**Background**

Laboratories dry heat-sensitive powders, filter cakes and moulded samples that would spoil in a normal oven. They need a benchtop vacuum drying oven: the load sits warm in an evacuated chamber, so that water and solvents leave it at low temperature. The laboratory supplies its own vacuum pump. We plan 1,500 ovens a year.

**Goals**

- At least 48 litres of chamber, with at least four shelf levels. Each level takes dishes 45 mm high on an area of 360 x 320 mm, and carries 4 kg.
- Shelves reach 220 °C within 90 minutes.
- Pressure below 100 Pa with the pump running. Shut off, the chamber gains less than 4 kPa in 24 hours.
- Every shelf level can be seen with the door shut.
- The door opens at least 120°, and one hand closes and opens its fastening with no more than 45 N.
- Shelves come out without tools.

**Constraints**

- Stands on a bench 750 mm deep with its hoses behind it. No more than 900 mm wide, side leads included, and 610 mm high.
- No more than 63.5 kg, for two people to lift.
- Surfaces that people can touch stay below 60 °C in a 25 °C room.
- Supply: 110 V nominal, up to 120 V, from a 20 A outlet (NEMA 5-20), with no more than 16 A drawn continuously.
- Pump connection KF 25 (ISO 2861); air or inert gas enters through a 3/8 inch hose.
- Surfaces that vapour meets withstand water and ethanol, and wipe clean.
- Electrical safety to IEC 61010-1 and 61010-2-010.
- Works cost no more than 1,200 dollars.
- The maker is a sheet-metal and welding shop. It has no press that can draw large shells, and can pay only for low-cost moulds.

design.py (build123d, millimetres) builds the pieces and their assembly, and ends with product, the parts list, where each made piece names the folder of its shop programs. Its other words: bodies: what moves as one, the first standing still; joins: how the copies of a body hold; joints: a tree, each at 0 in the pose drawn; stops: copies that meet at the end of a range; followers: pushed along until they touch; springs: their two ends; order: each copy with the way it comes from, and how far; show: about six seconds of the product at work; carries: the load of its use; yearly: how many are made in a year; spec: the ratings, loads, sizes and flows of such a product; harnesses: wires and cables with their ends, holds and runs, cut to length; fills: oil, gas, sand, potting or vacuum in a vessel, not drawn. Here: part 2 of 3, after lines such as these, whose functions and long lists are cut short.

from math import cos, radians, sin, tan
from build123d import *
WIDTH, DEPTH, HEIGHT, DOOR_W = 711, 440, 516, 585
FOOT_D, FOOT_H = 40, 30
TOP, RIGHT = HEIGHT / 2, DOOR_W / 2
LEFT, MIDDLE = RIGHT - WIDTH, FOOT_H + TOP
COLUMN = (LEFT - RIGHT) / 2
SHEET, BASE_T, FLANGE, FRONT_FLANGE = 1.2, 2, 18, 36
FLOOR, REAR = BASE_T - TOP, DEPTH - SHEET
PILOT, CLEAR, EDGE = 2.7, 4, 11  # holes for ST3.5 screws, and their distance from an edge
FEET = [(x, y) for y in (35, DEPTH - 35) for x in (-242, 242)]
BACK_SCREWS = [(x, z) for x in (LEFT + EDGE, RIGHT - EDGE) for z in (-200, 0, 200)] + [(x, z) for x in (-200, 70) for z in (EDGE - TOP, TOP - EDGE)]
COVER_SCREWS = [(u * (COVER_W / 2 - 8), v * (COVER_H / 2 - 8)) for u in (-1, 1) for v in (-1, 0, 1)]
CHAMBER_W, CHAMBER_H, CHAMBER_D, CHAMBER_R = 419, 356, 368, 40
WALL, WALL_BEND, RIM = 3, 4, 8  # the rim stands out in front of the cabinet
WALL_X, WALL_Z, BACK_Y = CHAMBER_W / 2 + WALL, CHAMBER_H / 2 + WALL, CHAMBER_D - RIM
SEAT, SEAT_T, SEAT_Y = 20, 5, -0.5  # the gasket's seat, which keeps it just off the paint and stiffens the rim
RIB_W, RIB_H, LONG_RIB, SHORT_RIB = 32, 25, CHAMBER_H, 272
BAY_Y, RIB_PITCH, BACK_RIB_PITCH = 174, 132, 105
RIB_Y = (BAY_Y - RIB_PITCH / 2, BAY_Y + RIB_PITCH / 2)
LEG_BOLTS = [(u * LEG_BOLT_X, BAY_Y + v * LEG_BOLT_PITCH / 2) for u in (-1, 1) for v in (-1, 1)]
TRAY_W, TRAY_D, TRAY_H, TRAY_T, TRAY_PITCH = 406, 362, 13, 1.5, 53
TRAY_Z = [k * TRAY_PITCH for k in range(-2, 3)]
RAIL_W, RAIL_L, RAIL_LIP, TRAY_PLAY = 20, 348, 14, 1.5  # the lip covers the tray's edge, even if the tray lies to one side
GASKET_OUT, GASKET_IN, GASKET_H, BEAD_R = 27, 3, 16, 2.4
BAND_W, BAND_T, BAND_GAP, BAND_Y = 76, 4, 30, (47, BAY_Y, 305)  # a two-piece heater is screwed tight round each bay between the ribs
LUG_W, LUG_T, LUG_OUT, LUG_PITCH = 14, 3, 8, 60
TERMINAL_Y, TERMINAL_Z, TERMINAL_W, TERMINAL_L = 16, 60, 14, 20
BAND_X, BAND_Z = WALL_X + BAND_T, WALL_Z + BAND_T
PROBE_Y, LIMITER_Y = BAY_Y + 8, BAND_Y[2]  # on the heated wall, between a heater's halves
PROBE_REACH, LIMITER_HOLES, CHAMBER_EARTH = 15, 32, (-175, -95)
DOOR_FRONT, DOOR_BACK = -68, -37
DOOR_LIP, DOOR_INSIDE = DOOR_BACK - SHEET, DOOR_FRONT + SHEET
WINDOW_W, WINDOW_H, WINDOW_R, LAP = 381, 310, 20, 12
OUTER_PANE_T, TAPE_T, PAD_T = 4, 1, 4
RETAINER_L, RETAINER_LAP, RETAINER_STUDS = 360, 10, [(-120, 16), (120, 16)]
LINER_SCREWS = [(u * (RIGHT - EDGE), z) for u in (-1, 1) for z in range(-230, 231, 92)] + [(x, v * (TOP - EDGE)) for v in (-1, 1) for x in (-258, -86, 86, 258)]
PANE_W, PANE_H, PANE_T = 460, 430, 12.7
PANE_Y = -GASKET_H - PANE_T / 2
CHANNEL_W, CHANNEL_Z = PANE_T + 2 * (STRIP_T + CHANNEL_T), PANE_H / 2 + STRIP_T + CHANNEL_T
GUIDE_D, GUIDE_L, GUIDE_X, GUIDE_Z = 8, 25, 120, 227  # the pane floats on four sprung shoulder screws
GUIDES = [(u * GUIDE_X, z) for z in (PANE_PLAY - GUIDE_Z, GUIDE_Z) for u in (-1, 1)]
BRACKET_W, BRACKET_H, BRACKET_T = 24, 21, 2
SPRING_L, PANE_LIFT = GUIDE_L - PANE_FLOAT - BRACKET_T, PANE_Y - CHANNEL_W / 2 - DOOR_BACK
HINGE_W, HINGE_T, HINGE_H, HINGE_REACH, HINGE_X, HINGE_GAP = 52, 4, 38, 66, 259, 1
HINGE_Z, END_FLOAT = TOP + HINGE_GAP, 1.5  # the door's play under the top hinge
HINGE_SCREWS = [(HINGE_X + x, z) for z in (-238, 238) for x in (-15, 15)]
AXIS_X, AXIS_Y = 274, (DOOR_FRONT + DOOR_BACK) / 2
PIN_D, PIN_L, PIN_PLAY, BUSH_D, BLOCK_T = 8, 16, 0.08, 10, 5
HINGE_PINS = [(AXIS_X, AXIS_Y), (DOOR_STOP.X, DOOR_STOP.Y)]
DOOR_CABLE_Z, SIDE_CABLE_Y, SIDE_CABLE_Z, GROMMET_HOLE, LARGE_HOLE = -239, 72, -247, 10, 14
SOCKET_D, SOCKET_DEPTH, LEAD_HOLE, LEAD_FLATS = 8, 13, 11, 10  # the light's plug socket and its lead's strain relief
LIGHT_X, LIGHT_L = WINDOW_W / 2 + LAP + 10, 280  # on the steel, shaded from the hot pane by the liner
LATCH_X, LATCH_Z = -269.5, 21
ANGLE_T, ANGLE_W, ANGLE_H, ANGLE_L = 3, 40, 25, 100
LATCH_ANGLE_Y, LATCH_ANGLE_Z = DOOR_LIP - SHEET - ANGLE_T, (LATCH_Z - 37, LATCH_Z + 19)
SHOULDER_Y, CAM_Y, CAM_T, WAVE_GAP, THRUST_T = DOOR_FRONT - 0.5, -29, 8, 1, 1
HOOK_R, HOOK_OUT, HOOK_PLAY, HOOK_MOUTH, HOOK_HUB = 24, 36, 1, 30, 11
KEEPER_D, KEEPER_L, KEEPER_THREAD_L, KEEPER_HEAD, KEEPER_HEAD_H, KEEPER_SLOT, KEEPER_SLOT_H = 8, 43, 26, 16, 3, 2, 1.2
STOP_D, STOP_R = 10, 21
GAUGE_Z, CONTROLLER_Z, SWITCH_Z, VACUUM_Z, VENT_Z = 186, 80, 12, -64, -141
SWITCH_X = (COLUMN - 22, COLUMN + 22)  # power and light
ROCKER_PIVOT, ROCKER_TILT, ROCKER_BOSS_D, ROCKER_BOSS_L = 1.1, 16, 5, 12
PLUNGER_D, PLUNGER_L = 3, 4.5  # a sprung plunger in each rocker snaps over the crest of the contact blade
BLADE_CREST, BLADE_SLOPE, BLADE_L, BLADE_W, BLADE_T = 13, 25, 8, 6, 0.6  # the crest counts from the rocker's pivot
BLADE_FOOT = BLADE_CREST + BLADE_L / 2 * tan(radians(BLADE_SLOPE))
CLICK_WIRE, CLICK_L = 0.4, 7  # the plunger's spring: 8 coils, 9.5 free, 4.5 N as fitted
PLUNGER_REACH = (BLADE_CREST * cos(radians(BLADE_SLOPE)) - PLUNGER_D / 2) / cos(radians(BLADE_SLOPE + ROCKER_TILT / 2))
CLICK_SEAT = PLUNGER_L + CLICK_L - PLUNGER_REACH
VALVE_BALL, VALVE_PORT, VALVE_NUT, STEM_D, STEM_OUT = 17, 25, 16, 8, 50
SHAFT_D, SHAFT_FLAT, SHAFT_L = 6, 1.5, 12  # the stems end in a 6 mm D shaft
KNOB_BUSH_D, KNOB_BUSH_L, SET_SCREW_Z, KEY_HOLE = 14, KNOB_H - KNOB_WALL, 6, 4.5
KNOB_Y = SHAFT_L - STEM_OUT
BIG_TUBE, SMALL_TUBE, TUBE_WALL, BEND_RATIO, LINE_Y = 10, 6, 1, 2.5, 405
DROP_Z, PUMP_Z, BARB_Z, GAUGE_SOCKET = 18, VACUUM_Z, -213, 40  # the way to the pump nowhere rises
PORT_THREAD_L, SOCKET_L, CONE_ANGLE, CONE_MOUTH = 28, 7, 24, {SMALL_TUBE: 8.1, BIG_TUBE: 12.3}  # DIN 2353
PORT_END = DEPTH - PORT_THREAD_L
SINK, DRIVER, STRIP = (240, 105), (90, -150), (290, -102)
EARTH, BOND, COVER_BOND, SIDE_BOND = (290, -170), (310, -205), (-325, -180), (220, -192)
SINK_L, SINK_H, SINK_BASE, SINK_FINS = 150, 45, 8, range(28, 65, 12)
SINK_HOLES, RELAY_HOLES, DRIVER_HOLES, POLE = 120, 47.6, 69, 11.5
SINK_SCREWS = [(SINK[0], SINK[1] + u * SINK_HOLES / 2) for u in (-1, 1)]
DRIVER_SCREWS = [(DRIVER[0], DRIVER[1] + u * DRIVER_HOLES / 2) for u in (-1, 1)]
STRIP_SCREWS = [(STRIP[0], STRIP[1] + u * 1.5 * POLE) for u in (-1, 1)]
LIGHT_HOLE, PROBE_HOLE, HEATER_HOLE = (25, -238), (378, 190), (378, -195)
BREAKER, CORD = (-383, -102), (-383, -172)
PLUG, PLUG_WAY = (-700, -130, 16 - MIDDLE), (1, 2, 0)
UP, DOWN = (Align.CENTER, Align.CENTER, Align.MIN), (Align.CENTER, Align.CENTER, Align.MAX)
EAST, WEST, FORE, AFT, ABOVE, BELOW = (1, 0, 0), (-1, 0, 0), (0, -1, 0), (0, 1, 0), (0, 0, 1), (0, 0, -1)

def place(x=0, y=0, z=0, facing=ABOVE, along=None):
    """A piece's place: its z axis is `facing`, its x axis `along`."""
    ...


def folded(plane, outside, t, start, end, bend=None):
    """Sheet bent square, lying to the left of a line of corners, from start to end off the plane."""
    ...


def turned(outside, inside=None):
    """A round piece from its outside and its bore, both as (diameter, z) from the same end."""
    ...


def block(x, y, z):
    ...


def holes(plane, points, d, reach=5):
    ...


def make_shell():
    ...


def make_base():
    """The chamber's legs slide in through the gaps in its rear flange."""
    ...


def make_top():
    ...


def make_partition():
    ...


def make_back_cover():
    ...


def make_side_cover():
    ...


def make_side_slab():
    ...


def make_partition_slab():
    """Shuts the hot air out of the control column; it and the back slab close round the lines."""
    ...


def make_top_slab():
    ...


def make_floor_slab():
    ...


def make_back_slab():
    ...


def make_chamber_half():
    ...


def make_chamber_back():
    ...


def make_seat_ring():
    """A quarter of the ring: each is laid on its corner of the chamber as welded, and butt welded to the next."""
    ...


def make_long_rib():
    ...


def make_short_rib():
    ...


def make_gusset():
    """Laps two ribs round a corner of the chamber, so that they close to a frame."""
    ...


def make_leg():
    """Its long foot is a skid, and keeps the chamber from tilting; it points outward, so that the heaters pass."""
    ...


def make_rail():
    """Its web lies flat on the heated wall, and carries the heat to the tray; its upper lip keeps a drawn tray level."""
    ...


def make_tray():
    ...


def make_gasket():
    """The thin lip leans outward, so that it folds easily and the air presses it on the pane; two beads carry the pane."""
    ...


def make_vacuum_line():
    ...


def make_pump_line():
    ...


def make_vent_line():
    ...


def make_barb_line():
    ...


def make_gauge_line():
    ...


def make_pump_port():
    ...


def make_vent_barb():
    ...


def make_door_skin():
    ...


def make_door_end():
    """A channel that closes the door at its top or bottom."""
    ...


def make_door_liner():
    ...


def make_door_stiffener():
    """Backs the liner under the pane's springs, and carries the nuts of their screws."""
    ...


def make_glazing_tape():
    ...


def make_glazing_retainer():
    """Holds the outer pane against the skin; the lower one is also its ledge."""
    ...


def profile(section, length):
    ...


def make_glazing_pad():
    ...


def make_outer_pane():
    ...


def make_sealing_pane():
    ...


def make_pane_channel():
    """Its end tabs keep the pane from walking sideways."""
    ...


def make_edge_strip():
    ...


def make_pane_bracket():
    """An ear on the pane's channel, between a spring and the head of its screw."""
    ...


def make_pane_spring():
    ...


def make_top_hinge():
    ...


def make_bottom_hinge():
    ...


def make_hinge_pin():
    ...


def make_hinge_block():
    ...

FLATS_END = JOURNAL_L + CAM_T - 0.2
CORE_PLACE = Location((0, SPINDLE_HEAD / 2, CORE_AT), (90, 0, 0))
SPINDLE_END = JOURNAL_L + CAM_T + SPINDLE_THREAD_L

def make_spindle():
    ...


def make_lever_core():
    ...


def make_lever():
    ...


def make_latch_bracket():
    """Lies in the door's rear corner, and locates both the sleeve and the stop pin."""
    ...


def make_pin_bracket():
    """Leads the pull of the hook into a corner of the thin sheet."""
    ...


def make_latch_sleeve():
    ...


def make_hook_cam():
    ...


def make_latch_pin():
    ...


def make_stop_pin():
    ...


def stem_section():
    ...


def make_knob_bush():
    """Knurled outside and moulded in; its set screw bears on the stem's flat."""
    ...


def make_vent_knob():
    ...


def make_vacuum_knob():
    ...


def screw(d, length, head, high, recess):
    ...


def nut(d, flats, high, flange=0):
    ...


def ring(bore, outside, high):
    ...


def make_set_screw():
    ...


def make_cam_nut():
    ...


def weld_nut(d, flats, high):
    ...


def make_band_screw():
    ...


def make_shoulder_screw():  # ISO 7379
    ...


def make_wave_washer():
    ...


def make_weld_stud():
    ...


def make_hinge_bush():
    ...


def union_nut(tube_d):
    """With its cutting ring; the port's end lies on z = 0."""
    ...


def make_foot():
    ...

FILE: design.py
def make_foot_stud():
    return turned([(FOOT_D, -2), (FOOT_D, 0), (8, 0), (8, 23)])


def grommet(hole, bore):
    barb, rim, tip = hole + 2, hole + 4, -SHEET - 2
    return turned([(hole - 1, tip), (barb, -SHEET - 0.5), (barb, -SHEET), (hole, -SHEET), (hole, 0), (rim, 0), (rim, 1.2), (rim - 1.5, 2)], [(bore, tip), (bore, 2)])


def strain_relief(hole, flats, cord, head, tail):
    with BuildPart() as bush:
        add(turned([(hole - 1.8, -tail), (hole + 1, -SHEET - 0.1), (hole - 0.2, -SHEET - 0.1), (hole - 0.2, 0)]))
        Box(2 * hole, flats - 0.2, 2 * tail, mode=Mode.INTERSECT)
        Cylinder(hole / 2 + 1.5, head, align=UP)
        Cylinder(cord / 2, 2 * tail, mode=Mode.SUBTRACT)
    return bush.part


def make_light_socket():
    return turned([(6.5, -SOCKET_DEPTH), (6.5, -8), (SOCKET_D, -8), (SOCKET_D, 0), (10, 0), (10, 2)], [(0, -SOCKET_DEPTH), (0, -8), (5.6, -8), (5.6, 2)])


def make_plug():
    return turned([(30, 0), (32, 1), (32, 8), (17, 26), (14, 26), (12, 46)])


def make_plug_pins():  # NEMA 5-20P: the neutral blade lies across
    with BuildPart() as pins:
        with Locations((6.35, 5.2), Location((6.35 - 15.5, 5.2), 90)):
            Box(1.52, 6.35, 17.5, align=DOWN)
        with Locations((0, 5.2 - 11.9)):
            Cylinder(4.75 / 2, 20.6, align=DOWN)
    return pins.part


def make_band_heater():
    """The lower half of a band, with its lugs and its ceramic terminal block."""
    end = -BAND_GAP / 2
    with BuildPart() as half:
        add(folded(Plane.XZ, [(-BAND_X, end), (-BAND_X, -BAND_Z), (BAND_X, -BAND_Z), (BAND_X, end)], BAND_T, -BAND_W / 2, BAND_W / 2, CHAMBER_R + WALL))
        with Locations((0, 0, end)), GridLocations(2 * (BAND_X + LUG_OUT), LUG_PITCH, 2, 2):
            Box(2 * LUG_OUT, LUG_W, LUG_T, align=DOWN)
            Cylinder(2.75, LUG_T, align=DOWN, mode=Mode.SUBTRACT)
        with Locations((-BAND_X - 6, -TERMINAL_Y, -TERMINAL_Z)):
            Box(12, TERMINAL_W, TERMINAL_L)
    return half.part


def make_limiter():
    with BuildPart() as disc:
        with BuildSketch():
            SlotOverall(LIMITER_HOLES + 13, 17)
        extrude(amount=2)
        Cylinder(8, 14, align=UP)
        add(holes(Plane.XY, [(u * LIMITER_HOLES / 2, 0) for u in (-1, 1)], 7), mode=Mode.SUBTRACT)
    return disc.part


def make_probe():
    with BuildPart() as probe:
        with Locations((PROBE_REACH / 2, 0)):
            Box(PROBE_REACH + 14, 12, 3, align=UP)
        with Locations((PROBE_REACH, 0)):
            Box(14, 12, 12, align=UP)
        add(holes(Plane.XY, [(0, 0)], 7), mode=Mode.SUBTRACT)
    return probe.part


def valve_body(tube_d, bore):
    """Angle pattern for a panel: one compression end behind, the other toward +y."""
    with BuildPart() as body:
        with Locations((0, 0, -SHEET)):
            Box(26, 26, 30, align=DOWN)
        with Locations((0, 0, -SHEET)):
            Cylinder(8, 20, align=UP)  # M16 x 1.5 for the panel nut
        for way in (BELOW, AFT):
            with Locations(Plane((0, 0, -VALVE_BALL), z_dir=way)):
                Cylinder(tube_d / 2 + 3, VALVE_PORT, align=UP)
                Cylinder(bore / 2, VALVE_PORT, align=UP, mode=Mode.SUBTRACT)
                with Locations((0, 0, VALVE_PORT)):
                    add(nut(tube_d, tube_d + 9, VALVE_NUT))
        with Locations((0, 0, -VALVE_BALL)):
            Cylinder(bore / 2, VALVE_PORT, align=DOWN, mode=Mode.SUBTRACT)
    return body.part


def valve_stem(start):
    with BuildPart() as stem:
        with Locations((0, 0, start)):
            Cylinder(STEM_D / 2, STEM_OUT - SHAFT_L - start, align=UP)
        with Locations((0, 0, STEM_OUT - SHAFT_L)):
            add(extrude(stem_section(), SHAFT_L, mode=Mode.PRIVATE))
    return stem.part


def make_vacuum_valve():
    with BuildPart() as body:
        add(valve_body(BIG_TUBE, 8))
        with Locations((0, 0, -VALVE_BALL)):
            Sphere(8.05, mode=Mode.SUBTRACT)
            Cylinder(STEM_D / 2 + 0.05, STEM_OUT, align=UP, mode=Mode.SUBTRACT)
    return body.part


def make_vacuum_stem():
    with BuildPart() as stem:
        add(valve_stem(5 - VALVE_BALL))
        with Locations((0, 0, -VALVE_BALL)):
            Sphere(8)
            Cylinder(4, 9, align=DOWN, mode=Mode.SUBTRACT)
            Cylinder(3.9, 9, rotation=(0, 90, 0), align=UP, mode=Mode.SUBTRACT)  # shut: a quarter turn brings it to the inlet
    return stem.part


def make_vent_valve():
    with BuildPart() as body:
        add(valve_body(SMALL_TUBE, 4))
        with Locations((0, 0, -VALVE_BALL - 3)):
            Cylinder(STEM_D / 2, STEM_OUT, align=UP, mode=Mode.SUBTRACT)
    return body.part


def make_vent_stem():
    return valve_stem(5 - VALVE_BALL) + turned([(2, -VALVE_BALL - 5), (5, -VALVE_BALL - 2), (5, 5 - VALVE_BALL)])


def make_gauge():
    socket, end = -GAUGE_SOCKET, -GAUGE_SOCKET - SOCKET_L
    return turned([(12, end), (12, -24), (62, -24), (62, 0), (68, 0), (68, 2), (65, 4)],
                  [(6.1, end), (6.1, socket), (3, socket), (3, -26), (0, -26), (0, -3), (58, -3), (58, 4)])


def make_gauge_dial():
    with BuildPart() as dial:
        Cylinder(29, 0.5, align=UP)
        with Locations((0, 0, 0.5)), PolarLocations(24, 31, -45, 270, endpoint=True):
            Box(4, 0.5, 0.4, mode=Mode.SUBTRACT)
        Cylinder(0.8, 3, align=UP)
    return dial.part


def make_gauge_pointer():
    with BuildPart() as pointer:
        with BuildSketch():
            Circle(3)
            Polygon((-8, -1.5), (22, -0.3), (22, 0.3), (-8, 1.5), align=None)
            Circle(0.82, mode=Mode.SUBTRACT)
        extrude(amount=0.5)
    return Rot(0, 0, -45) * pointer.part


def make_gauge_clamp():
    with BuildPart() as clamp:
        add(folded(Plane.XZ, [(-36, -SHEET), (-36, -28), (36, -28), (36, -SHEET)], 2, -11, 11))
        add(holes(Plane.XY.offset(-28), [(0, 0)], 12.5), mode=Mode.SUBTRACT)
    return clamp.part


def make_controller():
    with BuildPart() as case:
        Box(72, 72, 11, align=UP)
        chamfer(case.edges().group_by(Axis.Z)[-1], 1.5)
        with Locations((0, 9, 11)):
            Box(62, 46, 1.2, mode=Mode.SUBTRACT)
        with Locations((7.5, -25, 11)), GridLocations(15, 0, 3, 1):
            Box(12, 7.5, 2)  # shift, down and up keys
        with Locations((-22.5, -25, 11)):
            Box(12.2, 7.7, 5, mode=Mode.SUBTRACT)
        Box(67.4, 67.4, 84, align=DOWN)
        with Locations((0, 0, -84)), GridLocations(58, 7, 2, 8):
            Box(10, 6, 6, mode=Mode.SUBTRACT)  # screw terminals
    return case.part


def make_set_key():
    return block((-28.5, -16.5), (-28.75, -21.25), (9, 12))


def make_display():
    with BuildPart() as digits:
        with BuildSketch(Plane.XY.offset(10.4)), Locations((0, 9)), GridLocations(12, 20, 4, 2):
            with GridLocations(0, 6.5, 1, 3):
                Rectangle(4, 2)
            with GridLocations(6.5, 7.5, 2, 2):
                Rectangle(2, 7)
        extrude(amount=0.2)
    return digits.part


def make_controller_clamp():
    with BuildPart() as clamp:
        with BuildSketch(Plane.XY.offset(-SHEET)):
            Rectangle(71, 71)
            Rectangle(67.4, 67.4, mode=Mode.SUBTRACT)
        extrude(amount=-10)
    return clamp.part


ROCKER_PLACE = Location((0, 0, ROCKER_PIVOT), (0, -ROCKER_TILT / 2, 0))


def make_switch():
    """The ends of the blade's pocket stop the rocker's boss."""
    tilt = radians(ROCKER_TILT / 2)
    with BuildPart() as housing:
        Box(31, 25, 2.2, align=UP)
        Box(28.2, 21.7, 17, align=DOWN)
        with BuildSketch(Plane.XZ):  # snap wedges
            Polygon((14, -SHEET), (14.7, -SHEET - 0.3), (14, -11), align=None)
            mirror(about=Plane.YZ)
        extrude(amount=5, both=True)
        with Locations((0, 0, -5.6)):
            Box(26.2, 20.3, 10, align=UP, mode=Mode.SUBTRACT)
        with Locations((0, 0, ROCKER_PIVOT)):
            Box(2 * ROCKER_BOSS_L * sin(tilt) + ROCKER_BOSS_D * cos(tilt), BLADE_W, 2 * (BLADE_FOOT + BLADE_T), mode=Mode.SUBTRACT)
            Cylinder(0.65, 21.2, rotation=(90, 0, 0), mode=Mode.SUBTRACT)
        with Locations((5, 0, -17)), GridLocations(10, 11, 2, 2):
            Box(0.8, 6.3, 9, align=DOWN)
    return housing.part


def make_rocker():
    with BuildPart() as rocker:
        with BuildSketch(Plane.XZ):
            Circle(12.9)
            Polygon((0, 1.4), (-13, 3.2), (-13, -2), (13, -2), (13, 3.2), align=None, mode=Mode.INTERSECT)
        extrude(amount=10, both=True)
        Cylinder(0.6, 21.1, rotation=(90, 0, 0))
        Cylinder(ROCKER_BOSS_D / 2, ROCKER_BOSS_L, align=DOWN)
        with Locations((0, 0, CLICK_SEAT)):
            Cylinder(PLUNGER_D / 2 + 0.1, ROCKER_BOSS_L, align=DOWN, mode=Mode.SUBTRACT)
    return ROCKER_PLACE * rocker.part


def make_switch_plunger():
    with BuildPart() as plunger:
        Cylinder(PLUNGER_D / 2, PLUNGER_L, align=UP)
        Sphere(PLUNGER_D / 2)
    return plunger.part


def make_switch_spring():
    return ring(PLUNGER_D - 2 * CLICK_WIRE, PLUNGER_D, CLICK_L)


def make_switch_blade():
    face = [(-BLADE_L / 2, -BLADE_FOOT), (0, -BLADE_CREST), (BLADE_L / 2, -BLADE_FOOT)]
    with BuildPart() as blade:
        with BuildSketch(Plane.XZ), Locations((0, ROCKER_PIVOT)):
            Polygon(*[(x, z - BLADE_T) for x, z in face], *face[::-1], align=None)
        extrude(amount=BLADE_W / 2, both=True)
    return blade.part


def make_breaker():
    with BuildPart() as breaker:
        Box(15, 29, 30, align=DOWN)
        add(turned([(12, 0), (12, 11), (7, 11), (7, 15)]))
        with Locations((0, 0, -30)), GridLocations(0, 18, 1, 2):
            Box(6.3, 0.8, 9, align=DOWN)
    return breaker.part


def make_relay():
    with BuildPart() as relay:
        Box(60, 45, 23, align=UP)
        fillet(relay.edges().filter_by(Axis.Z), 2)
        with Locations((0, 0, 3)), GridLocations(RELAY_HOLES + 5, 0, 2, 1):
            Box(15, 10, 20, align=UP, mode=Mode.SUBTRACT)
        with Locations((0, 0, 15)), GridLocations(RELAY_HOLES + 6, 25.4, 2, 2):
            Box(17, 11, 8, align=UP, mode=Mode.SUBTRACT)  # screw terminals
        add(holes(Plane.XY, [(u * RELAY_HOLES / 2, 0) for u in (-1, 1)], 4.5), mode=Mode.SUBTRACT)
    return relay.part


def sink_section():
    """Upright fins in the column's air, to both sides of the relay."""
    half = [(SINK_FINS[-1] + 1.2, 0)]
    for fin in SINK_FINS[::-1]:
        half += [(fin + 1.2, SINK_BASE), (fin + 0.8, SINK_H), (fin - 0.8, SINK_H), (fin - 1.2, SINK_BASE)]
    return half + [(-u, v) for u, v in half[::-1]]


def make_heat_sink():
    with BuildPart() as sink:
        add(profile(sink_section(), SINK_L))
        for pitch, d in ((SINK_HOLES, CLEAR), (RELAY_HOLES, 4)):
            add(holes(Plane.XY, [(u * pitch / 2, 0) for u in (-1, 1)], d, SINK_BASE), mode=Mode.SUBTRACT)
    return sink.part


def make_driver():
    with BuildPart() as driver:
        Box(60, 30, 20, align=UP)
        Box(78, 18, 3, align=UP)
        add(holes(Plane.XY, [(u * DRIVER_HOLES / 2, 0) for u in (-1, 1)], 4), mode=Mode.SUBTRACT)
    return driver.part


def make_terminal_strip():
    with BuildPart() as strip:
        Box(5 * POLE - 1, 21, 8.2, align=UP)
        with GridLocations(POLE, 10.8, 5, 2):
            Cylinder(3.85, 17.5, align=UP)
            with Locations((0, 0, 14)):
                Cylinder(2.8, 4, align=UP, mode=Mode.SUBTRACT)
        add(holes(Plane.XZ, [(k * POLE, 4.3) for k in range(-2, 3)], 4.1, 11), mode=Mode.SUBTRACT)
        add(holes(Plane.XY, [(u * 1.5 * POLE, 0) for u in (-1, 1)], 3.6, 9), mode=Mode.SUBTRACT)
    return strip.part


def make_tie_mount():
    with BuildPart() as mount:
        Box(19, 19, 1.5, align=UP)
        Box(7, 7, 4.5, align=UP)
        with Locations((0, 0, 1.5)):
            Box(4, 7, 1.8, align=UP, mode=Mode.SUBTRACT)
            Box(7, 4, 1.8, align=UP, mode=Mode.SUBTRACT)
    return mount.part


def make_light():
    return block((-LIGHT_L / 2, LIGHT_L / 2), (-5, 5), (0, 4))


# ---------------------------------------------------------------- assembly

OUTSIDE_BACK = BACK_Y + WALL
PROBE_PLACE, LIMITER_PLACE = [place(-WALL_X, y, 0, WEST, FORE) for y in (PROBE_Y, LIMITER_Y)]
LIMITER_STUDS = [LIMITER_PLACE * Pos(u * LIMITER_HOLES / 2, 0) for u in (-1, 1)]
BAND_SCREWS = [(u * (BAND_X + LUG_OUT), y + v * LUG_PITCH / 2) for y in BAND_Y for u in (-1, 1) for v in (-1, 1)]
RETAINER_PLACES = [place(0, DOOR_INSIDE, v * (WINDOW_H / 2 + LAP), AFT, (-v, 0, 0)) for v in (-1, 1)]
GLAZING_STUDS = [spot * Pos(*p) for spot in RETAINER_PLACES for p in RETAINER_STUDS]
EARTH_STUDS = [place(CHAMBER_EARTH[0], OUTSIDE_BACK, CHAMBER_EARTH[1], AFT), place(-RIGHT, *EARTH, WEST), place(-RIGHT, *BOND, WEST), place(COVER_BOND[0], REAR, COVER_BOND[1], FORE),
               place(LEFT, *SIDE_BOND, EAST)]
SIDES = ((-1, BELOW), (1, ABOVE))
GUSSETS = [(*corner, row, side) for corner in ((-1, -1, WEST), (1, -1, BELOW), (-1, 1, ABOVE), (1, 1, EAST)) for row in (0, 1) for side in (-1, 1)]
KNOB_PLACES = [place(COLUMN, KNOB_Y, z, FORE) for z in (VACUUM_Z, VENT_Z)]
TIE_MOUNTS = [(225, -102), (160, -40), (350, -150), (315, 205), (165, 205), (65, -205)]


def on_panel(z, x=COLUMN, y=0, along=None):
    return place(x, y, z, FORE, along)


def on_latch(y, rise=0, facing=FORE):
    return place(LATCH_X, y, LATCH_Z + rise, facing)


def on_partition(spot, off=0):
    return place(-RIGHT - off, *spot, WEST)


SWITCH_PLACES = [on_panel(SWITCH_Z, x, along=ABOVE) for x in SWITCH_X]
ROCKER_PLACES = [spot * ROCKER_PLACE for spot in SWITCH_PLACES]

if __name__ == "__main__":
    half, long_rib, short_rib, leg, rail, tray, band = make_chamber_half(), make_long_rib(), make_short_rib(), make_leg(), make_rail(), make_tray(), make_band_heater()
    gusset, stiffener, knob_bush, set_screw, retainer, pad = make_gusset(), make_door_stiffener(), make_knob_bush(), make_set_screw(), make_glazing_retainer(), make_glazing_pad()
    channel, edge_strip, bracket, spring, shoulder_screw = make_pane_channel(), make_edge_strip(), make_pane_bracket(), make_pane_spring(), make_shoulder_screw()
    seat, door_end, hinge_pin, hinge_block, hinge_bush, stud = make_seat_ring(), make_door_end(), make_hinge_pin(), make_hinge_block(), make_hinge_bush(), make_weld_stud()
    sheet_screw, long_screw, m4_screw = screw(3.5, 9.5, 6.6, 2.9, 0), screw(3.5, 16, 6.6, 2.9, 0), screw(4, 10, 8, 3.1, 0)
    m5_screw, m6_screw = make_band_screw(), screw(6, 14, 10.5, 3.3, 4)
    plunger, switch_spring, blade = make_switch_plunger(), make_switch_spring(), make_switch_blade()
    m5_nut, m6_nut, m8_nut, m12_nut, m16_nut = nut(5, 8, 5, 11.8), weld_nut(6, 10, 5.2), nut(8, 13, 8, 17.9), nut(12, 18, 6), nut(16, 24, 8)
    foot, foot_stud, small_grommet, small_union, switch, rocker, tie_mount = make_foot(), make_foot_stud(), grommet(GROMMET_HOLE, 7), union_nut(SMALL_TUBE), make_switch(), make_rocker(), make_tie_mount()
    assembly = Compound(children=[
        place() * make_shell(),  # Shell-1
        place() * make_base(),  # Base-1
        place() * make_top(),  # Top-1
        place() * make_partition(),  # Partition-1
        place() * make_back_cover(),  # Back cover-1
        place(LEFT, DEPTH / 2, 0, WEST, FORE) * make_side_cover(),  # Side cover-1
        *[place(x, DEPTH, z, AFT) * sheet_screw for x, z in BACK_SCREWS],  # Sheet screw
        *[place(LEFT - SHEET, DEPTH / 2 + u, v, WEST) * sheet_screw for u, v in COVER_SCREWS],  # Sheet screw
        *[place(x, DOOR_BACK, z, AFT) * sheet_screw for x, z in LINER_SCREWS],  # Sheet screw
        *[on_partition(spot, 3) * sheet_screw for spot in DRIVER_SCREWS],  # Sheet screw
        *[place(x, y, -TOP) * foot for x, y in FEET],  # Foot
        *[place(x, y, -TOP) * foot_stud for x, y in FEET],  # Foot stud
        *[place(x, y, FLOOR) * m8_nut for x, y in FEET],  # Foot nut
        *[place(x, SHEET + (BASE_T if z < 0 else SHEET), z, AFT) * m6_nut for x, z in HINGE_SCREWS],  # Weld nut M6
        *[place(x, y, FLOOR + WALL) * m6_nut for x, y in LEG_BOLTS],  # Weld nut M6
        *[place(x, DOOR_LIP - SHEET, z, FORE) * m6_nut for x, z in GUIDES],  # Weld nut M6
        *[place(x, -HINGE_T, z, FORE) * m6_screw for x, z in HINGE_SCREWS],  # Screw M6
        *[place(x, y, -TOP, BELOW) * m6_screw for x, y in LEG_BOLTS],  # Screw M6
        place() * make_side_slab(),  # Side insulation-1
        place() * make_partition_slab(),  # Partition insulation-1
        place() * make_top_slab(),  # Top insulation-1
        place() * make_floor_slab(),  # Floor insulation-1
        place() * make_back_slab(),  # Back insulation-1

        *[place() * Rot(0, turn, 0) * half for turn in (180, 0)],  # Chamber half
        place(0, OUTSIDE_BACK, 0, FORE) * make_chamber_back(),  # Chamber back-1
        *[place(0, SEAT_Y + SEAT_T / 2, 0, way, along) * seat for along in (WEST, EAST) for way in (FORE, AFT)],  # Seat ring
        *[place(0, y, v * WALL_Z, way) * long_rib for v, way in SIDES for y in RIB_Y],  # Long rib
        *[place(u * BACK_RIB_PITCH, OUTSIDE_BACK, 0, AFT, ABOVE) * long_rib for u in (-1, 0, 1)],  # Long rib
        *[place(u * WALL_X, y, 0, (u, 0, 0)) * short_rib for u in (-1, 1) for y in RIB_Y],  # Short rib
        *[place(u * (CHAMBER_W / 2 - CHAMBER_R), RIB_Y[row] + side * (RIB_W + WALL) / 2, v * (CHAMBER_H / 2 - CHAMBER_R), FORE, way) * gusset for u, v, way, row, side in GUSSETS],  # Rib gusset
        *[place(0, BAY_Y, 0, ABOVE, way) * leg for way in (WEST, EAST)],  # Chamber leg
        *[place(u * CHAMBER_W / 2, WALL + RAIL_L / 2, z, ABOVE, (-u, 0, 0)) * rail for u in (-1, 1) for z in TRAY_Z],  # Rail
        *[place(0, BACK_Y - TRAY_D / 2, z) * tray for z in TRAY_Z],  # Tray
        place(0, SEAT_Y, 0, FORE) * make_gasket(),  # Gasket-1
        *[place(0, y, 0, way) * band for way in (ABOVE, BELOW) for y in BAND_Y],  # Band heater
        *[place(x, y, BAND_GAP / 2 + LUG_T) * m5_screw for x, y in BAND_SCREWS],  # Screw M5
        PROBE_PLACE * make_probe(),  # Probe-1
        LIMITER_PLACE * make_limiter(),  # Thermal cut-out-1
        *[spot * stud for spot in [PROBE_PLACE, *LIMITER_STUDS, *GLAZING_STUDS]],  # Weld stud
        *[spot * stud for spot in EARTH_STUDS],  # Earth stud
        *[spot * Pos(0, 0, z) * m5_nut for spot in EARTH_STUDS for z in (1, 7)],  # Nut M5
        *[spot * Pos(0, 0, z) * m5_nut for spots, z in (([PROBE_PLACE], 3), (LIMITER_STUDS, 2), (GLAZING_STUDS, SHEET)) for spot in spots],  # Nut M5
        *[place(x, y, -BAND_GAP / 2 - LUG_T, BELOW) * m5_nut for x, y in BAND_SCREWS],  # Nut M5

        place() * make_vacuum_line(),  # Vacuum line-1
        place() * make_vent_line(),  # Vent line-1
        place() * make_gauge_line(),  # Gauge line-1
        place(COLUMN, VALVE_BALL + VALVE_PORT, PUMP_Z, AFT) * make_pump_line(),  # Pump line-1
        place() * make_barb_line(),  # Barb line-1
        place(COLUMN, DEPTH, PUMP_Z, AFT) * make_pump_port(),  # Pump port-1
        place(COLUMN, DEPTH, BARB_Z, AFT) * make_vent_barb(),  # Vent barb-1
        place(COLUMN, PORT_END, PUMP_Z, AFT) * union_nut(BIG_TUBE),  # Union nut 10-1
        place(COLUMN, PORT_END, BARB_Z, AFT) * small_union,  # Union nut 6-1
        on_panel(GAUGE_Z, y=GAUGE_SOCKET + SOCKET_L) * small_union,  # Union nut 6-2
        *[on_panel(z) * m16_nut for z in (VACUUM_Z, VENT_Z)],  # Thin nut M16
        on_panel(PUMP_Z, y=REAR) * m16_nut,  # Thin nut M16-3
        on_panel(BARB_Z, y=REAR) * m12_nut,  # Thin nut M12-1
        place(COLUMN, 28, GAUGE_Z, AFT) * m12_nut,  # Thin nut M12-2
        place(BREAKER[0], DEPTH, BREAKER[1], AFT) * m12_nut,  # Thin nut M12-3
        on_panel(VACUUM_Z) * make_vacuum_valve(),  # Vacuum valve-1
        on_panel(VACUUM_Z) * make_vacuum_stem(),  # Vacuum valve stem-1
        KNOB_PLACES[0] * make_vacuum_knob(),  # Vacuum knob-1
        on_panel(VENT_Z, along=WEST) * make_vent_valve(),  # Vent valve-1
        on_panel(VENT_Z) * make_vent_stem(),  # Vent valve stem-1
        KNOB_PLACES[1] * make_vent_knob(),  # Vent knob-1
        *[spot * knob_bush for spot in KNOB_PLACES],  # Knob bush
        *[spot * Location((0, SHAFT_FLAT + 6, SET_SCREW_Z), (-90, 0, 0)) * set_screw for spot in KNOB_PLACES],  # Set screw
        on_panel(GAUGE_Z) * make_gauge(),  # Gauge-1
        on_panel(GAUGE_Z, y=3) * make_gauge_dial(),  # Gauge dial-1
        on_panel(GAUGE_Z, y=1.5) * make_gauge_pointer(),  # Gauge pointer-1
        on_panel(GAUGE_Z, y=-1.5) * turned([(58, 0), (58, 2)]),  # Gauge window-1
        on_panel(GAUGE_Z) * make_gauge_clamp(),  # Gauge clamp-1

        on_panel(CONTROLLER_Z) * make_controller(),  # Controller-1
        on_panel(CONTROLLER_Z) * make_display(),  # Controller display-1
        on_panel(CONTROLLER_Z) * make_set_key(),  # Controller key-1
        on_panel(CONTROLLER_Z) * make_controller_clamp(),  # Controller clamp-1
        *[spot * switch for spot in SWITCH_PLACES],  # Switch
        *[spot * rocker for spot in SWITCH_PLACES],  # Switch rocker
        *[spot * blade for spot in SWITCH_PLACES],  # Switch blade
        *[spot * Pos(0, 0, -PLUNGER_REACH) * plunger for spot in ROCKER_PLACES],  # Switch plunger
        *[spot * Pos(0, 0, CLICK_SEAT - CLICK_L) * switch_spring for spot in ROCKER_PLACES],  # Switch spring
        place(BREAKER[0], REAR, BREAKER[1], AFT) * make_breaker(),  # Circuit breaker-1
        place(CORD[0], DEPTH, CORD[1], AFT) * strain_relief(15.9, 14.3, 9.2, 8, 12),  # Cord bushing-1
        place(*PLUG, PLUG_WAY, ABOVE) * make_plug(),  # Mains plug-1
        place(*PLUG, PLUG_WAY, ABOVE) * make_plug_pins(),  # Mains plug pins-1
        on_partition(SINK) * make_heat_sink(),  # Heat sink-1
        on_partition(SINK, SINK_BASE) * make_relay(),  # Relay-1
        *[on_partition((SINK[0], SINK[1] + u * RELAY_HOLES / 2), SINK_BASE + 3) * m4_screw for u in (-1, 1)],  # Screw M4
        on_partition(DRIVER) * make_driver(),  # LED driver-1
        on_partition(STRIP) * make_terminal_strip(),  # Terminal strip-1
        *[on_partition(spot, 8.2) * long_screw for spot in STRIP_SCREWS],  # Long sheet screw
        *[on_partition(spot, SINK_BASE) * long_screw for spot in SINK_SCREWS],  # Long sheet screw
        *[on_partition(spot) * tie_mount for spot in TIE_MOUNTS],  # Tie mount
        *[on_partition(spot) * small_grommet for spot in (LIGHT_HOLE, PROBE_HOLE)],  # Grommet
        place(RIGHT, SIDE_CABLE_Y, SIDE_CABLE_Z, EAST) * make_light_socket(),  # Light socket-1
        place(RIGHT - SHEET, SIDE_CABLE_Y, SIDE_CABLE_Z, WEST, FORE) * nut(SOCKET_D, 13, 4),  # Thin nut M8-1
        place(RIGHT, AXIS_Y, DOOR_CABLE_Z, EAST) * strain_relief(LEAD_HOLE, LEAD_FLATS, 5.8, 4, 8),  # Lead bushing-1
        on_partition(HEATER_HOLE) * grommet(LARGE_HOLE, 10.5),  # Large grommet-1

        place() * make_bottom_hinge(),  # Bottom hinge-1
        place() * make_top_hinge(),  # Top hinge-1
        *[place(x, y, z, way) * hinge_pin for z, way in ((-HINGE_Z - HINGE_T, ABOVE), (HINGE_Z + END_FLOAT + HINGE_T, BELOW)) for x, y in HINGE_PINS],  # Hinge pin
        *[place(AXIS_X, AXIS_Y, v * HINGE_Z, (0, 0, -v)) * hinge_bush for v in (-1, 1)],  # Hinge bush
        *[place(AXIS_X, AXIS_Y, v * (TOP - SHEET - BLOCK_T / 2)) * hinge_block for v in (-1, 1)],  # Hinge block
        place() * make_door_skin(),  # Door skin-1
        *[place(0, AXIS_Y, 0, way) * door_end for _, way in SIDES],  # Door end
        place(0, DOOR_BACK, 0, FORE) * make_door_liner(),  # Door liner-1
        *[place(0, DOOR_LIP, z, FORE) * stiffener for _, z in GUIDES[::2]],  # Door stiffener
        place(0, DOOR_INSIDE, 0, AFT) * make_glazing_tape(),  # Glazing tape-1
        place(0, DOOR_INSIDE + TAPE_T, 0, AFT) * make_outer_pane(),  # Outer pane-1
        *[spot * pad for spot in RETAINER_PLACES],  # Glazing pad
        *[spot * retainer for spot in RETAINER_PLACES],  # Glazing retainer
        place(LIGHT_X, DOOR_INSIDE, 0, AFT, ABOVE) * make_light(),  # LED strip-1
        place(0, -GASKET_H, 0, FORE) * make_sealing_pane(),  # Sealing pane-1
        *[place(0, PANE_Y, v * PANE_H / 2, way) * edge_strip for v, way in SIDES],  # Edge strip
        *[place(0, PANE_Y, v * CHANNEL_Z, (0, 0, -v)) * channel for v in (-1, 1)],  # Pane channel
        *[place(u * GUIDE_X, DOOR_BACK + SPRING_L + BRACKET_T / 2, v * CHANNEL_Z, (0, -v, 0)) * bracket for v in (-1, 1) for u in (-1, 1)],  # Pane bracket
        *[place(x, DOOR_BACK, z, AFT) * spring for x, z in GUIDES],  # Pane spring
        *[place(x, DOOR_BACK, z, AFT) * shoulder_screw for x, z in GUIDES],  # Shoulder screw

        on_latch(SHOULDER_Y) * make_lever(),  # Lever-1
        on_latch(SHOULDER_Y) * make_spindle(),  # Spindle-1
        on_latch(SHOULDER_Y) * CORE_PLACE * make_lever_core(),  # Lever core-1
        place() * make_latch_bracket(),  # Latch bracket-1
        on_latch(SHOULDER_Y) * make_latch_sleeve(),  # Latch sleeve-1
        on_latch(CAM_Y - WAVE_GAP) * ring(12.1, 18, THRUST_T),  # Thrust washer-1
        on_latch(CAM_Y) * make_wave_washer(),  # Wave washer-1
        on_latch(CAM_Y + CAM_T) * make_hook_cam(),  # Hook cam-1
        on_latch(CAM_Y + CAM_T, facing=AFT) * ring(8.4, 16, 1.6),  # Cam washer-1
        on_latch(CAM_Y + CAM_T + 1.6, facing=AFT) * make_cam_nut(),  # Cam nut-1
        on_latch(LATCH_ANGLE_Y, -STOP_R, AFT) * make_stop_pin(),  # Stop pin-1
        on_latch(CAM_Y, HOOK_R) * make_latch_pin(),  # Latch pin-1
        on_latch(0, HOOK_R) * nut(8, 13, 4),  # Lock nut-1
        place() * make_pin_bracket(),  # Pin bracket-1
        on_latch(2 * SHEET + ANGLE_T, HOOK_R, AFT) * weld_nut(8, 14, 6.8),  # Weld nut M8-1
    ])

# ---------------------------------------------------------------- product

def copies(name, last, first=1):
    return [f"{name}-{n}" for n in range(first, last + 1)]


def made(material, finish, *names, **more):
    return {name: {"folder": name.lower().replace(" ", "_"), "material": material, "finish": finish, **more} for name in names}


def bought(name, material, finish, grams, **more):
    return {"bought": name, "material": material, "finish": finish, "grams": grams, **more}


def thread(male, d, pitch, start, end):
    return {"male": male, "d": d, "pitch": pitch, "from": [0, 0, start], "to": [0, 0, end]}


def joined(how, piece, *others):
    return [[piece, other, how] for other in others]


def put(names, way=None, travel=40, **more):
    """A step of assembly; `way` is where the pieces come from, or a list of moves outward."""
    step = {"put": [names] if isinstance(names, str) else names, **more}
    if isinstance(way, list):
        step["path"] = way
    elif way:
        step.update({"from": list(way), "travel": travel})
    return step


def on_axis(spot, z=0):
    return list((spot * Pos(0, 0, z)).position)


def hinge(name, on, moves, point, axis, reach, **more):
    return {"name": name, "type": "hinge", "on": on, "moves": moves, "at": point, "axis": list(axis), "range": reach, **more}


BEIGE, STEEL, STAINLESS, BRIGHT = "#d2cbab paint", "steel DC01", "stainless steel 304", "stainless steel"
VACUUM_VALVE = "stainless panel-mount angle ball valve, PTFE seats, 10 mm compression ends"
VENT_VALVE = "stainless panel-mount angle needle valve, PTFE packing, 6 mm compression ends"
GAUGE = "oil-filled panel vacuum gauge 63, 0 to 30 inHg, rear clamp, 6 mm compression end"
CONTROLLER = "panel temperature controller 72 x 72, 100 to 240 V 5 W, Pt100 input, 12 V output for SSR"
SWITCH = "snap-in mains rocker switch, double pole, 250 V 16 A, 5 N"
MAINS_PLUG = "moulded NEMA 5-20P mains plug on its SJT 14/3 cord, 125 V 18 A"
FOOT = "rubber foot with stud 40 x 30, M8 x 23, 70 kg"
STUD = bought("weld stud M5 x 16, ISO 13918 PT, stainless A2", STAINLESS, BRIGHT, 2.1, threads=[thread(True, 5, 0.8, 1, 16)])

PIECES = {
    **made(STEEL, BEIGE, "Shell", "Base", "Top", "Partition", "Back cover", "Side cover", "Door skin", "Door end", "Door liner", "Door stiffener", "Latch bracket", "Pin bracket"),
    **made(STAINLESS, BRIGHT, "Chamber half", "Chamber back", "Seat ring", "Long rib", "Short rib", "Rib gusset", "Chamber leg", "Rail", "Pane channel", "Pane bracket", "Pane spring", "Glazing retainer",
           "Vacuum line", "Vent line", "Gauge line", "Pump line", "Barb line"),
    **made(STAINLESS, BRIGHT, "Pump port", threads=[thread(True, 16, 1.5, -PORT_THREAD_L, -1)]),
    **made(STAINLESS, BRIGHT, "Vent barb", threads=[thread(True, 12, 1.5, -PORT_THREAD_L, -1)]),
    **made(STAINLESS, BRIGHT, "Spindle", threads=[thread(True, 8, 1.25, -SPINDLE_END, -FLATS_END - 2.5)]),
    **made(STAINLESS, BRIGHT, "Latch pin", threads=[thread(True, 8, 1.25, -KEEPER_L, KEEPER_THREAD_L - KEEPER_L)]),
    **made("mild steel S235", "chrome", "Bottom hinge", "Top hinge", "Hinge pin"),
    **made("mild steel S235", BEIGE, "Hinge block", "Stop pin"),
    **made("mild steel S235", "zinc steel", "Hook cam"),
    **made("brass C360", "brass", "Latch sleeve"),
    **made("aluminium 5052-H32", "aluminium", "Tray"),
    **made("aluminium 6063-T6", "aluminium", "Heat sink"),
    **made("silicone", "#3c4654 rubber", "Gasket", "Edge strip"),
    **made("silicone", "black rubber", "Glazing tape", "Glazing pad"),
    **made("bakelite", "black plastic", "Lever"),
    **made("ABS", "black plastic", "Vacuum knob"),
    **made("ABS", "#c0182a plastic", "Vent knob"),
    **made("brass C360", "brass", "Knob bush", threads=[{"male": False, "d": 4, "pitch": 0.7, "from": [0, SHAFT_D / 2, SET_SCREW_Z], "to": [0, KNOB_BUSH_D / 2, SET_SCREW_Z]}]),
    **made("steel C45", "steel", "Lever core"),
    "Sealing pane": bought("toughened safety glass, EN 12150, heat soaked, 460 x 430 x 12.7, edges ground", "toughened glass", "clear", 6280),
    "Outer pane": bought("toughened safety glass, EN 12150, 405 x 334 x 4, edges ground", "toughened glass", "clear", 1350),
    **{f"{side} insulation": bought(f"foil-faced glass wool slab, 50 thick, 48 kg/m3, 450 C, cut to {size}", "glass wool", "aluminium", grams)
       for side, size, grams in (("Side", "438 x 385", 400), ("Partition", "438 x 401", 410), ("Top", "565 x 385", 520), ("Floor", "474 x 385", 430), ("Back", "565 x 470", 610))},
    "Sheet screw": {"bought": "TAPPING 3.5x9.5"},
    "Long sheet screw": {"bought": "TAPPING 3.5x16"},
    "Screw M4": {"bought": "ISO7045 M4x10"},
    "Screw M5": {"bought": "ISO4762 M5x45"},
    "Screw M6": {"bought": "ISO7380 M6x14"},
    "Shoulder screw": bought("shoulder screw 8 x 25, M6, ISO 7379, 12.9", "alloy steel 12.9", "blackened steel", 17, threads=[thread(True, 6, 1, -2.6, -11)]),
    "Set screw": {"bought": "ISO4026 M4x6"},
    "Cam washer": {"bought": "ISO7089 M8"},
    "Cam nut": {"bought": "ISO7040 M8"},
    "Lock nut": {"bought": "ISO4035 M8"},
    "Thin nut M12": {"bought": "ISO4035 M12x1.5"},
    "Thin nut M8": {"bought": "ISO4035 M8x1"},
    "Thin nut M16": {"bought": "ISO4035 M16x1.5"},
    "Thrust washer": bought("shim ring 12 x 18 x 1, steel, DIN 988", "spring steel", "bright steel", 1.1),
    "Wave washer": bought("wave spring washer 12 x 18 x 0.4, for 12 mm shaft, 150 N", "spring steel", "bright steel", 0.43, flexible=True),
    "Weld nut M6": bought("hexagon weld nut M6, DIN 929", "mild steel S235", "steel", 3, threads=[thread(False, 6, 1, 0, 5.2)]),
    "Weld nut M8": bought("hexagon weld nut M8, DIN 929", "mild steel S235", "steel", 6, threads=[thread(False, 8, 1.25, 0, 6.8)]),
    "Nut M5": bought("serrated flange nut M5, stainless A4, DIN 6923", "stainless steel 316", BRIGHT, 2.1, threads=[thread(False, 5, 0.8, 0, 5)]),
    "Foot nut": bought("serrated flange nut M8, class 8, zinc plated, DIN 6923", "steel, class 8", "zinc steel", 7, threads=[thread(False, 8, 1.25, 0, 8)]),
    "Weld stud": STUD,
    "Earth stud": STUD,
    "Foot": bought(FOOT, "rubber", "black rubber", 38),
    "Foot stud": bought(FOOT, "mild steel S235", "zinc steel", 28, threads=[thread(True, 8, 1.25, 0, 23)]),
    "Hinge bush": bought("PTFE-lined flanged plain bearing, bore 8, outside 10, 7.5 long", "mild steel strip with sintered bronze and PTFE lining", "tin-plated steel", 2.3),
    "Union nut 10": bought("union nut with cutting ring, DIN 2353 L10, M16 x 1.5", STAINLESS, BRIGHT, 18, threads=[thread(False, 16, 1.5, 0, 8)]),
    "Union nut 6": bought("union nut with cutting ring, DIN 2353 L6, M12 x 1.5", STAINLESS, BRIGHT, 11, threads=[thread(False, 12, 1.5, 0, 8)]),
    "Vacuum valve": bought(VACUUM_VALVE, "stainless steel 316", BRIGHT, 230, threads=[thread(True, 16, 1.5, -SHEET, 18)]),
    "Vacuum valve stem": bought(VACUUM_VALVE, "stainless steel 316", BRIGHT, 35),
    "Vent valve": bought(VENT_VALVE, "stainless steel 316", BRIGHT, 200, threads=[thread(True, 16, 1.5, -SHEET, 18), thread(False, STEM_D, 1, -10, 10)]),
    "Vent valve stem": bought(VENT_VALVE, "stainless steel 316", BRIGHT, 25, threads=[thread(True, STEM_D, 1, -12, 4)]),
    "Gauge": bought(GAUGE, STAINLESS, BRIGHT, 190, threads=[thread(True, 12, 1.5, -GAUGE_SOCKET - SOCKET_L, -24)]),
    "Gauge dial": bought(GAUGE, "aluminium", "white paint", 4),
    "Gauge pointer": bought(GAUGE, "aluminium", "black paint", 0.2),
    "Gauge window": bought(GAUGE, "glass", "clear", 13),
    "Gauge clamp": bought(GAUGE, "mild steel S235", "zinc steel", 40),
    "Controller": bought(CONTROLLER, "abs", "black plastic", 200),
    "Controller display": bought(CONTROLLER, "acrylic", "red, lit", 0.4),
    "Controller key": bought(CONTROLLER, "abs", "blue plastic", 0.3),
    "Controller clamp": bought(CONTROLLER, "abs", "grey plastic", 9),
    "Switch": bought(SWITCH, "pa66", "black plastic", 11),
    "Switch rocker": bought(SWITCH, "pa66", "black plastic", 3.6),
    "Switch plunger": bought(SWITCH, "pa66", "white plastic", 0.05),
    "Switch spring": bought(SWITCH, "spring steel", "bright steel", 0.08),
    "Switch blade": bought(SWITCH, "brass", "brass", 0.25),
    "Circuit breaker": bought("push-to-reset thermal circuit breaker, 250 V 18 A, M12 neck", "pa66", "black plastic", 20, threads=[thread(True, 12, 1.5, 0, 11)]),
    "Band heater": bought("mica band heater, half of a rectangular two-piece band 425 x 362 x 76, 110 V 250 W, 500 C, with ceramic terminal block", STAINLESS, BRIGHT, 620),
    "Thermal cut-out": bought("ceramic bimetal thermal cut-out, opens at 290 C, 250 V 16 A, with leads", "ceramic", "white ceramic", 12),
    "Probe": bought("Pt100 surface temperature sensor for an M5 stud, 400 C, with glass-braided lead", STAINLESS, BRIGHT, 20),
    "Relay": bought("solid state relay 25 A, 24 to 380 V AC, control 3 to 32 V DC", "white plastic, potted", "white plastic", 103),
    "LED driver": bought("class II constant voltage LED driver 12 V SELV, 6 W, 78 x 30 x 20, with screw terminals", "white plastic, potted", "white plastic", 58),
    "LED strip": bought("self-adhesive white LED strip 12 V 3 W, 280 long, with solder pads", "silicone", "white, lit", 12),
    "Light socket": {"bought": "JACK 5.5x2.1"},
    "Lead bushing": bought("snap-in nylon strain relief cord clamp for 5.8 mm cord", "pa6", "black plastic", 0.95),
    "Terminal strip": bought("terminal strip, 5 poles, 6 mm2, 450 V, 41 A", "pa6", "white plastic", 28),
    "Tie mount": bought("self-adhesive cable tie mount 19 x 19", "pa6", "white plastic", 0.7),
    "Grommet": bought("push-in silicone grommet for a 10 mm hole, bore 7", "silicone", "black rubber", 0.5, flexible=True),
    "Large grommet": bought("push-in silicone grommet for a 14 mm hole, bore 10.5", "silicone", "black rubber", 0.6, flexible=True),
    "Cord bushing": bought("snap-in nylon strain relief cord clamp for 9.2 mm cord", "pa6", "black plastic", 3),
    "Mains plug": bought(MAINS_PLUG, "pvc", "black", 20),
    "Mains plug pins": bought(MAINS_PLUG, "brass", "brass", 7),
}

TRAYS, RAILS, RIBS, BANDS = copies("Tray", 5), copies("Rail", 10), copies("Long rib", 7) + copies("Short rib", 4), copies("Band heater", 6)
PANE_BRACKETS, PANE_SPRINGS, GUIDE_SCREWS = copies("Pane bracket", 4), copies("Pane spring", 4), copies("Shoulder screw", 4)
LEFT_HALF, RIGHT_HALF = copies("Chamber half", 2)
LINER_SCREW_COPIES = copies("Sheet screw", 36, 17)
BODIES = {
    "cabinet": [],
    "door": ["Door skin-1", "Door liner-1", "Glazing tape-1", "Outer pane-1", "LED strip-1", "Latch bracket-1", "Latch sleeve-1", "Thrust washer-1", "Stop pin-1", "Lead bushing-1",
             *copies("Door end", 2), *copies("Door stiffener", 2), *copies("Hinge block", 2), *copies("Hinge bush", 2), *copies("Glazing pad", 2), *copies("Glazing retainer", 2),
             *copies("Weld stud", 7, 4), *copies("Nut M5", 17, 14), *copies("Weld nut M6", 12, 9), *LINER_SCREW_COPIES, *PANE_SPRINGS, *GUIDE_SCREWS, "Wave washer-1"],
    "pane": ["Sealing pane-1", *copies("Edge strip", 2), *copies("Pane channel", 2), *PANE_BRACKETS],
    "lever": ["Lever-1", "Spindle-1", "Lever core-1", "Hook cam-1", "Cam washer-1", "Cam nut-1"],
    "vacuum knob": ["Vacuum valve stem-1", "Vacuum knob-1", "Knob bush-1", "Set screw-1"],
    "vent knob": ["Vent valve stem-1", "Vent knob-1", "Knob bush-2", "Set screw-2"],
    "pointer": ["Gauge pointer-1"],
    "key": ["Controller key-1"],
    "power rocker": ["Switch rocker-1", "Switch spring-1"],
    "light rocker": ["Switch rocker-2", "Switch spring-2"],
    "power plunger": ["Switch plunger-1"],
    "light plunger": ["Switch plunger-2"],
    **{tray: [tray] for tray in TRAYS},
}

JOINS = [
    # Cabinet and door are spot welded, the nuts projection welded
    *joined("weld", "Shell-1", "Base-1", "Top-1", "Partition-1"),
    *joined("weld", "Partition-1", "Base-1", "Top-1", "Pin bracket-1", "Earth stud-2", "Earth stud-3"), ["Pin bracket-1", "Weld nut M8-1", "weld"],
    ["Back cover-1", "Earth stud-4", "weld"], ["Side cover-1", "Earth stud-5", "weld"],
    *joined("weld", "Base-1", *copies("Weld nut M6", 2)),
    *joined("weld", "Top-1", *copies("Weld nut M6", 4, 3)),
    *joined("weld", "Door skin-1", "Latch bracket-1", *copies("Door end", 2), *copies("Weld stud", 7, 4)),
    *joined("weld", "Door stiffener-1", *copies("Weld nut M6", 10, 9)), *joined("weld", "Door stiffener-2", *copies("Weld nut M6", 12, 11)), ["Stop pin-1", "Latch bracket-1", "weld"],
    ["Door end-1", "Hinge block-1", "weld"], ["Door end-2", "Hinge block-2", "weld"], *joined("weld", "Door liner-1", *copies("Door stiffener", 2)),
    # The chamber is TIG welded: tight seams all round, also round each rail, and ribs stitched
    *joined("weld", LEFT_HALF, RIGHT_HALF, "Chamber back-1", *copies("Seat ring", 2), *RIBS[:4], *RIBS[7:9], *RAILS[:5], *copies("Weld stud", 3)),
    *joined("weld", RIGHT_HALF, "Chamber back-1", *copies("Seat ring", 4, 3), *RIBS[:4], *RIBS[9:], *RAILS[5:]),
    # The ring's quarters are butt welded right through, and dressed flush under the gasket
    *[join for n in (1, 3) for join in joined("weld", f"Seat ring-{n}", "Seat ring-2", "Seat ring-4")],
    *joined("weld", "Chamber back-1", *RIBS[4:7], "Earth stud-1", "Vacuum line-1", "Vent line-1", "Gauge line-1"),
    *[join for n, (u, v, _, row, _) in enumerate(GUSSETS, 1)
      for join in joined("weld", f"Rib gusset-{n}", RIGHT_HALF if u > 0 else LEFT_HALF, RIBS[1 + v + row], RIBS[8 + u + row])],
    *joined("weld", "Chamber leg-1", *RIBS[7:9], *copies("Weld nut M6", 6, 5)),
    *joined("weld", "Chamber leg-2", *RIBS[9:], *copies("Weld nut M6", 8, 7)),
    *joined("press", "Gasket-1", LEFT_HALF, RIGHT_HALF),
    # Compression fittings: a nut drives a cutting ring into each tube
    *joined("crimp", "Vacuum valve-1", "Vacuum line-1", "Pump line-1"),
    *joined("crimp", "Vent valve-1", "Vent line-1", "Barb line-1"),
    ["Union nut 10-1", "Pump line-1", "crimp"], ["Union nut 6-1", "Barb line-1", "crimp"], ["Union nut 6-2", "Gauge line-1", "crimp"],
    ["Vacuum knob-1", "Knob bush-1", "overmould"], ["Vent knob-1", "Knob bush-2", "overmould"],
    ["Partition insulation-1", "Partition-1", "glue"], ["Side insulation-1", "Shell-1", "glue"], ["Top insulation-1", "Top-1", "glue"],
    ["Floor insulation-1", "Base-1", "glue"], ["Back insulation-1", "Back cover-1", "glue"],
    *joined("glue", "Partition-1", *copies("Tie mount", len(TIE_MOUNTS))),
    *joined("snap", "Partition-1", "Grommet-1", "Grommet-2", "Large grommet-1"),
    *joined("snap", "Shell-1", *copies("Switch", 2)),
    ["Cord bushing-1", "Back cover-1", "snap"], ["Lead bushing-1", "Door skin-1", "snap"],
    *joined("glue", "Glazing tape-1", "Door skin-1", "Outer pane-1"), ["LED strip-1", "Door skin-1", "glue"],
    *[[f"Glazing pad-{n}", f"Glazing retainer-{n}", "glue"] for n in (1, 2)],
    *joined("overmould", "Lever-1", "Spindle-1", "Lever core-1"),
    *joined("weld", "Bottom hinge-1", *copies("Hinge pin", 2)), *joined("weld", "Top hinge-1", *copies("Hinge pin", 4, 3)),
    ["Hinge bush-1", "Hinge block-1", "press"], ["Hinge bush-2", "Hinge block-2", "press"], ["Latch sleeve-1", "Latch bracket-1", "press"],
    # Inside the bought units; the controller's clamp goes on over a ratchet
    *joined("crimp", "Gauge-1", "Gauge dial-1", "Gauge window-1"), ["Controller display-1", "Controller-1", "glue"], ["Controller clamp-1", "Controller-1", "press"],
    # Each channel is pushed on over its rubber strip, and kept on by the shoulder screws
    *[join for n in (1, 2) for join in joined("clamp", f"Edge strip-{n}", f"Pane channel-{n}", "Sealing pane-1")],
    *joined("weld", "Pane channel-1", *PANE_BRACKETS[:2]), *joined("weld", "Pane channel-2", *PANE_BRACKETS[2:]),
]

OPEN = {"latch": 90, "door": 125}
TRAY_TRAVEL, TRAY_DRAWN, VENT_TURNS, KEY_TRAVEL, PLUNGER_TRAVEL = TRAY_D, 150, 4, 0.5, 1
ROCKERS = list(zip((1, 2), ("power", "light"), ROCKER_PLACES))
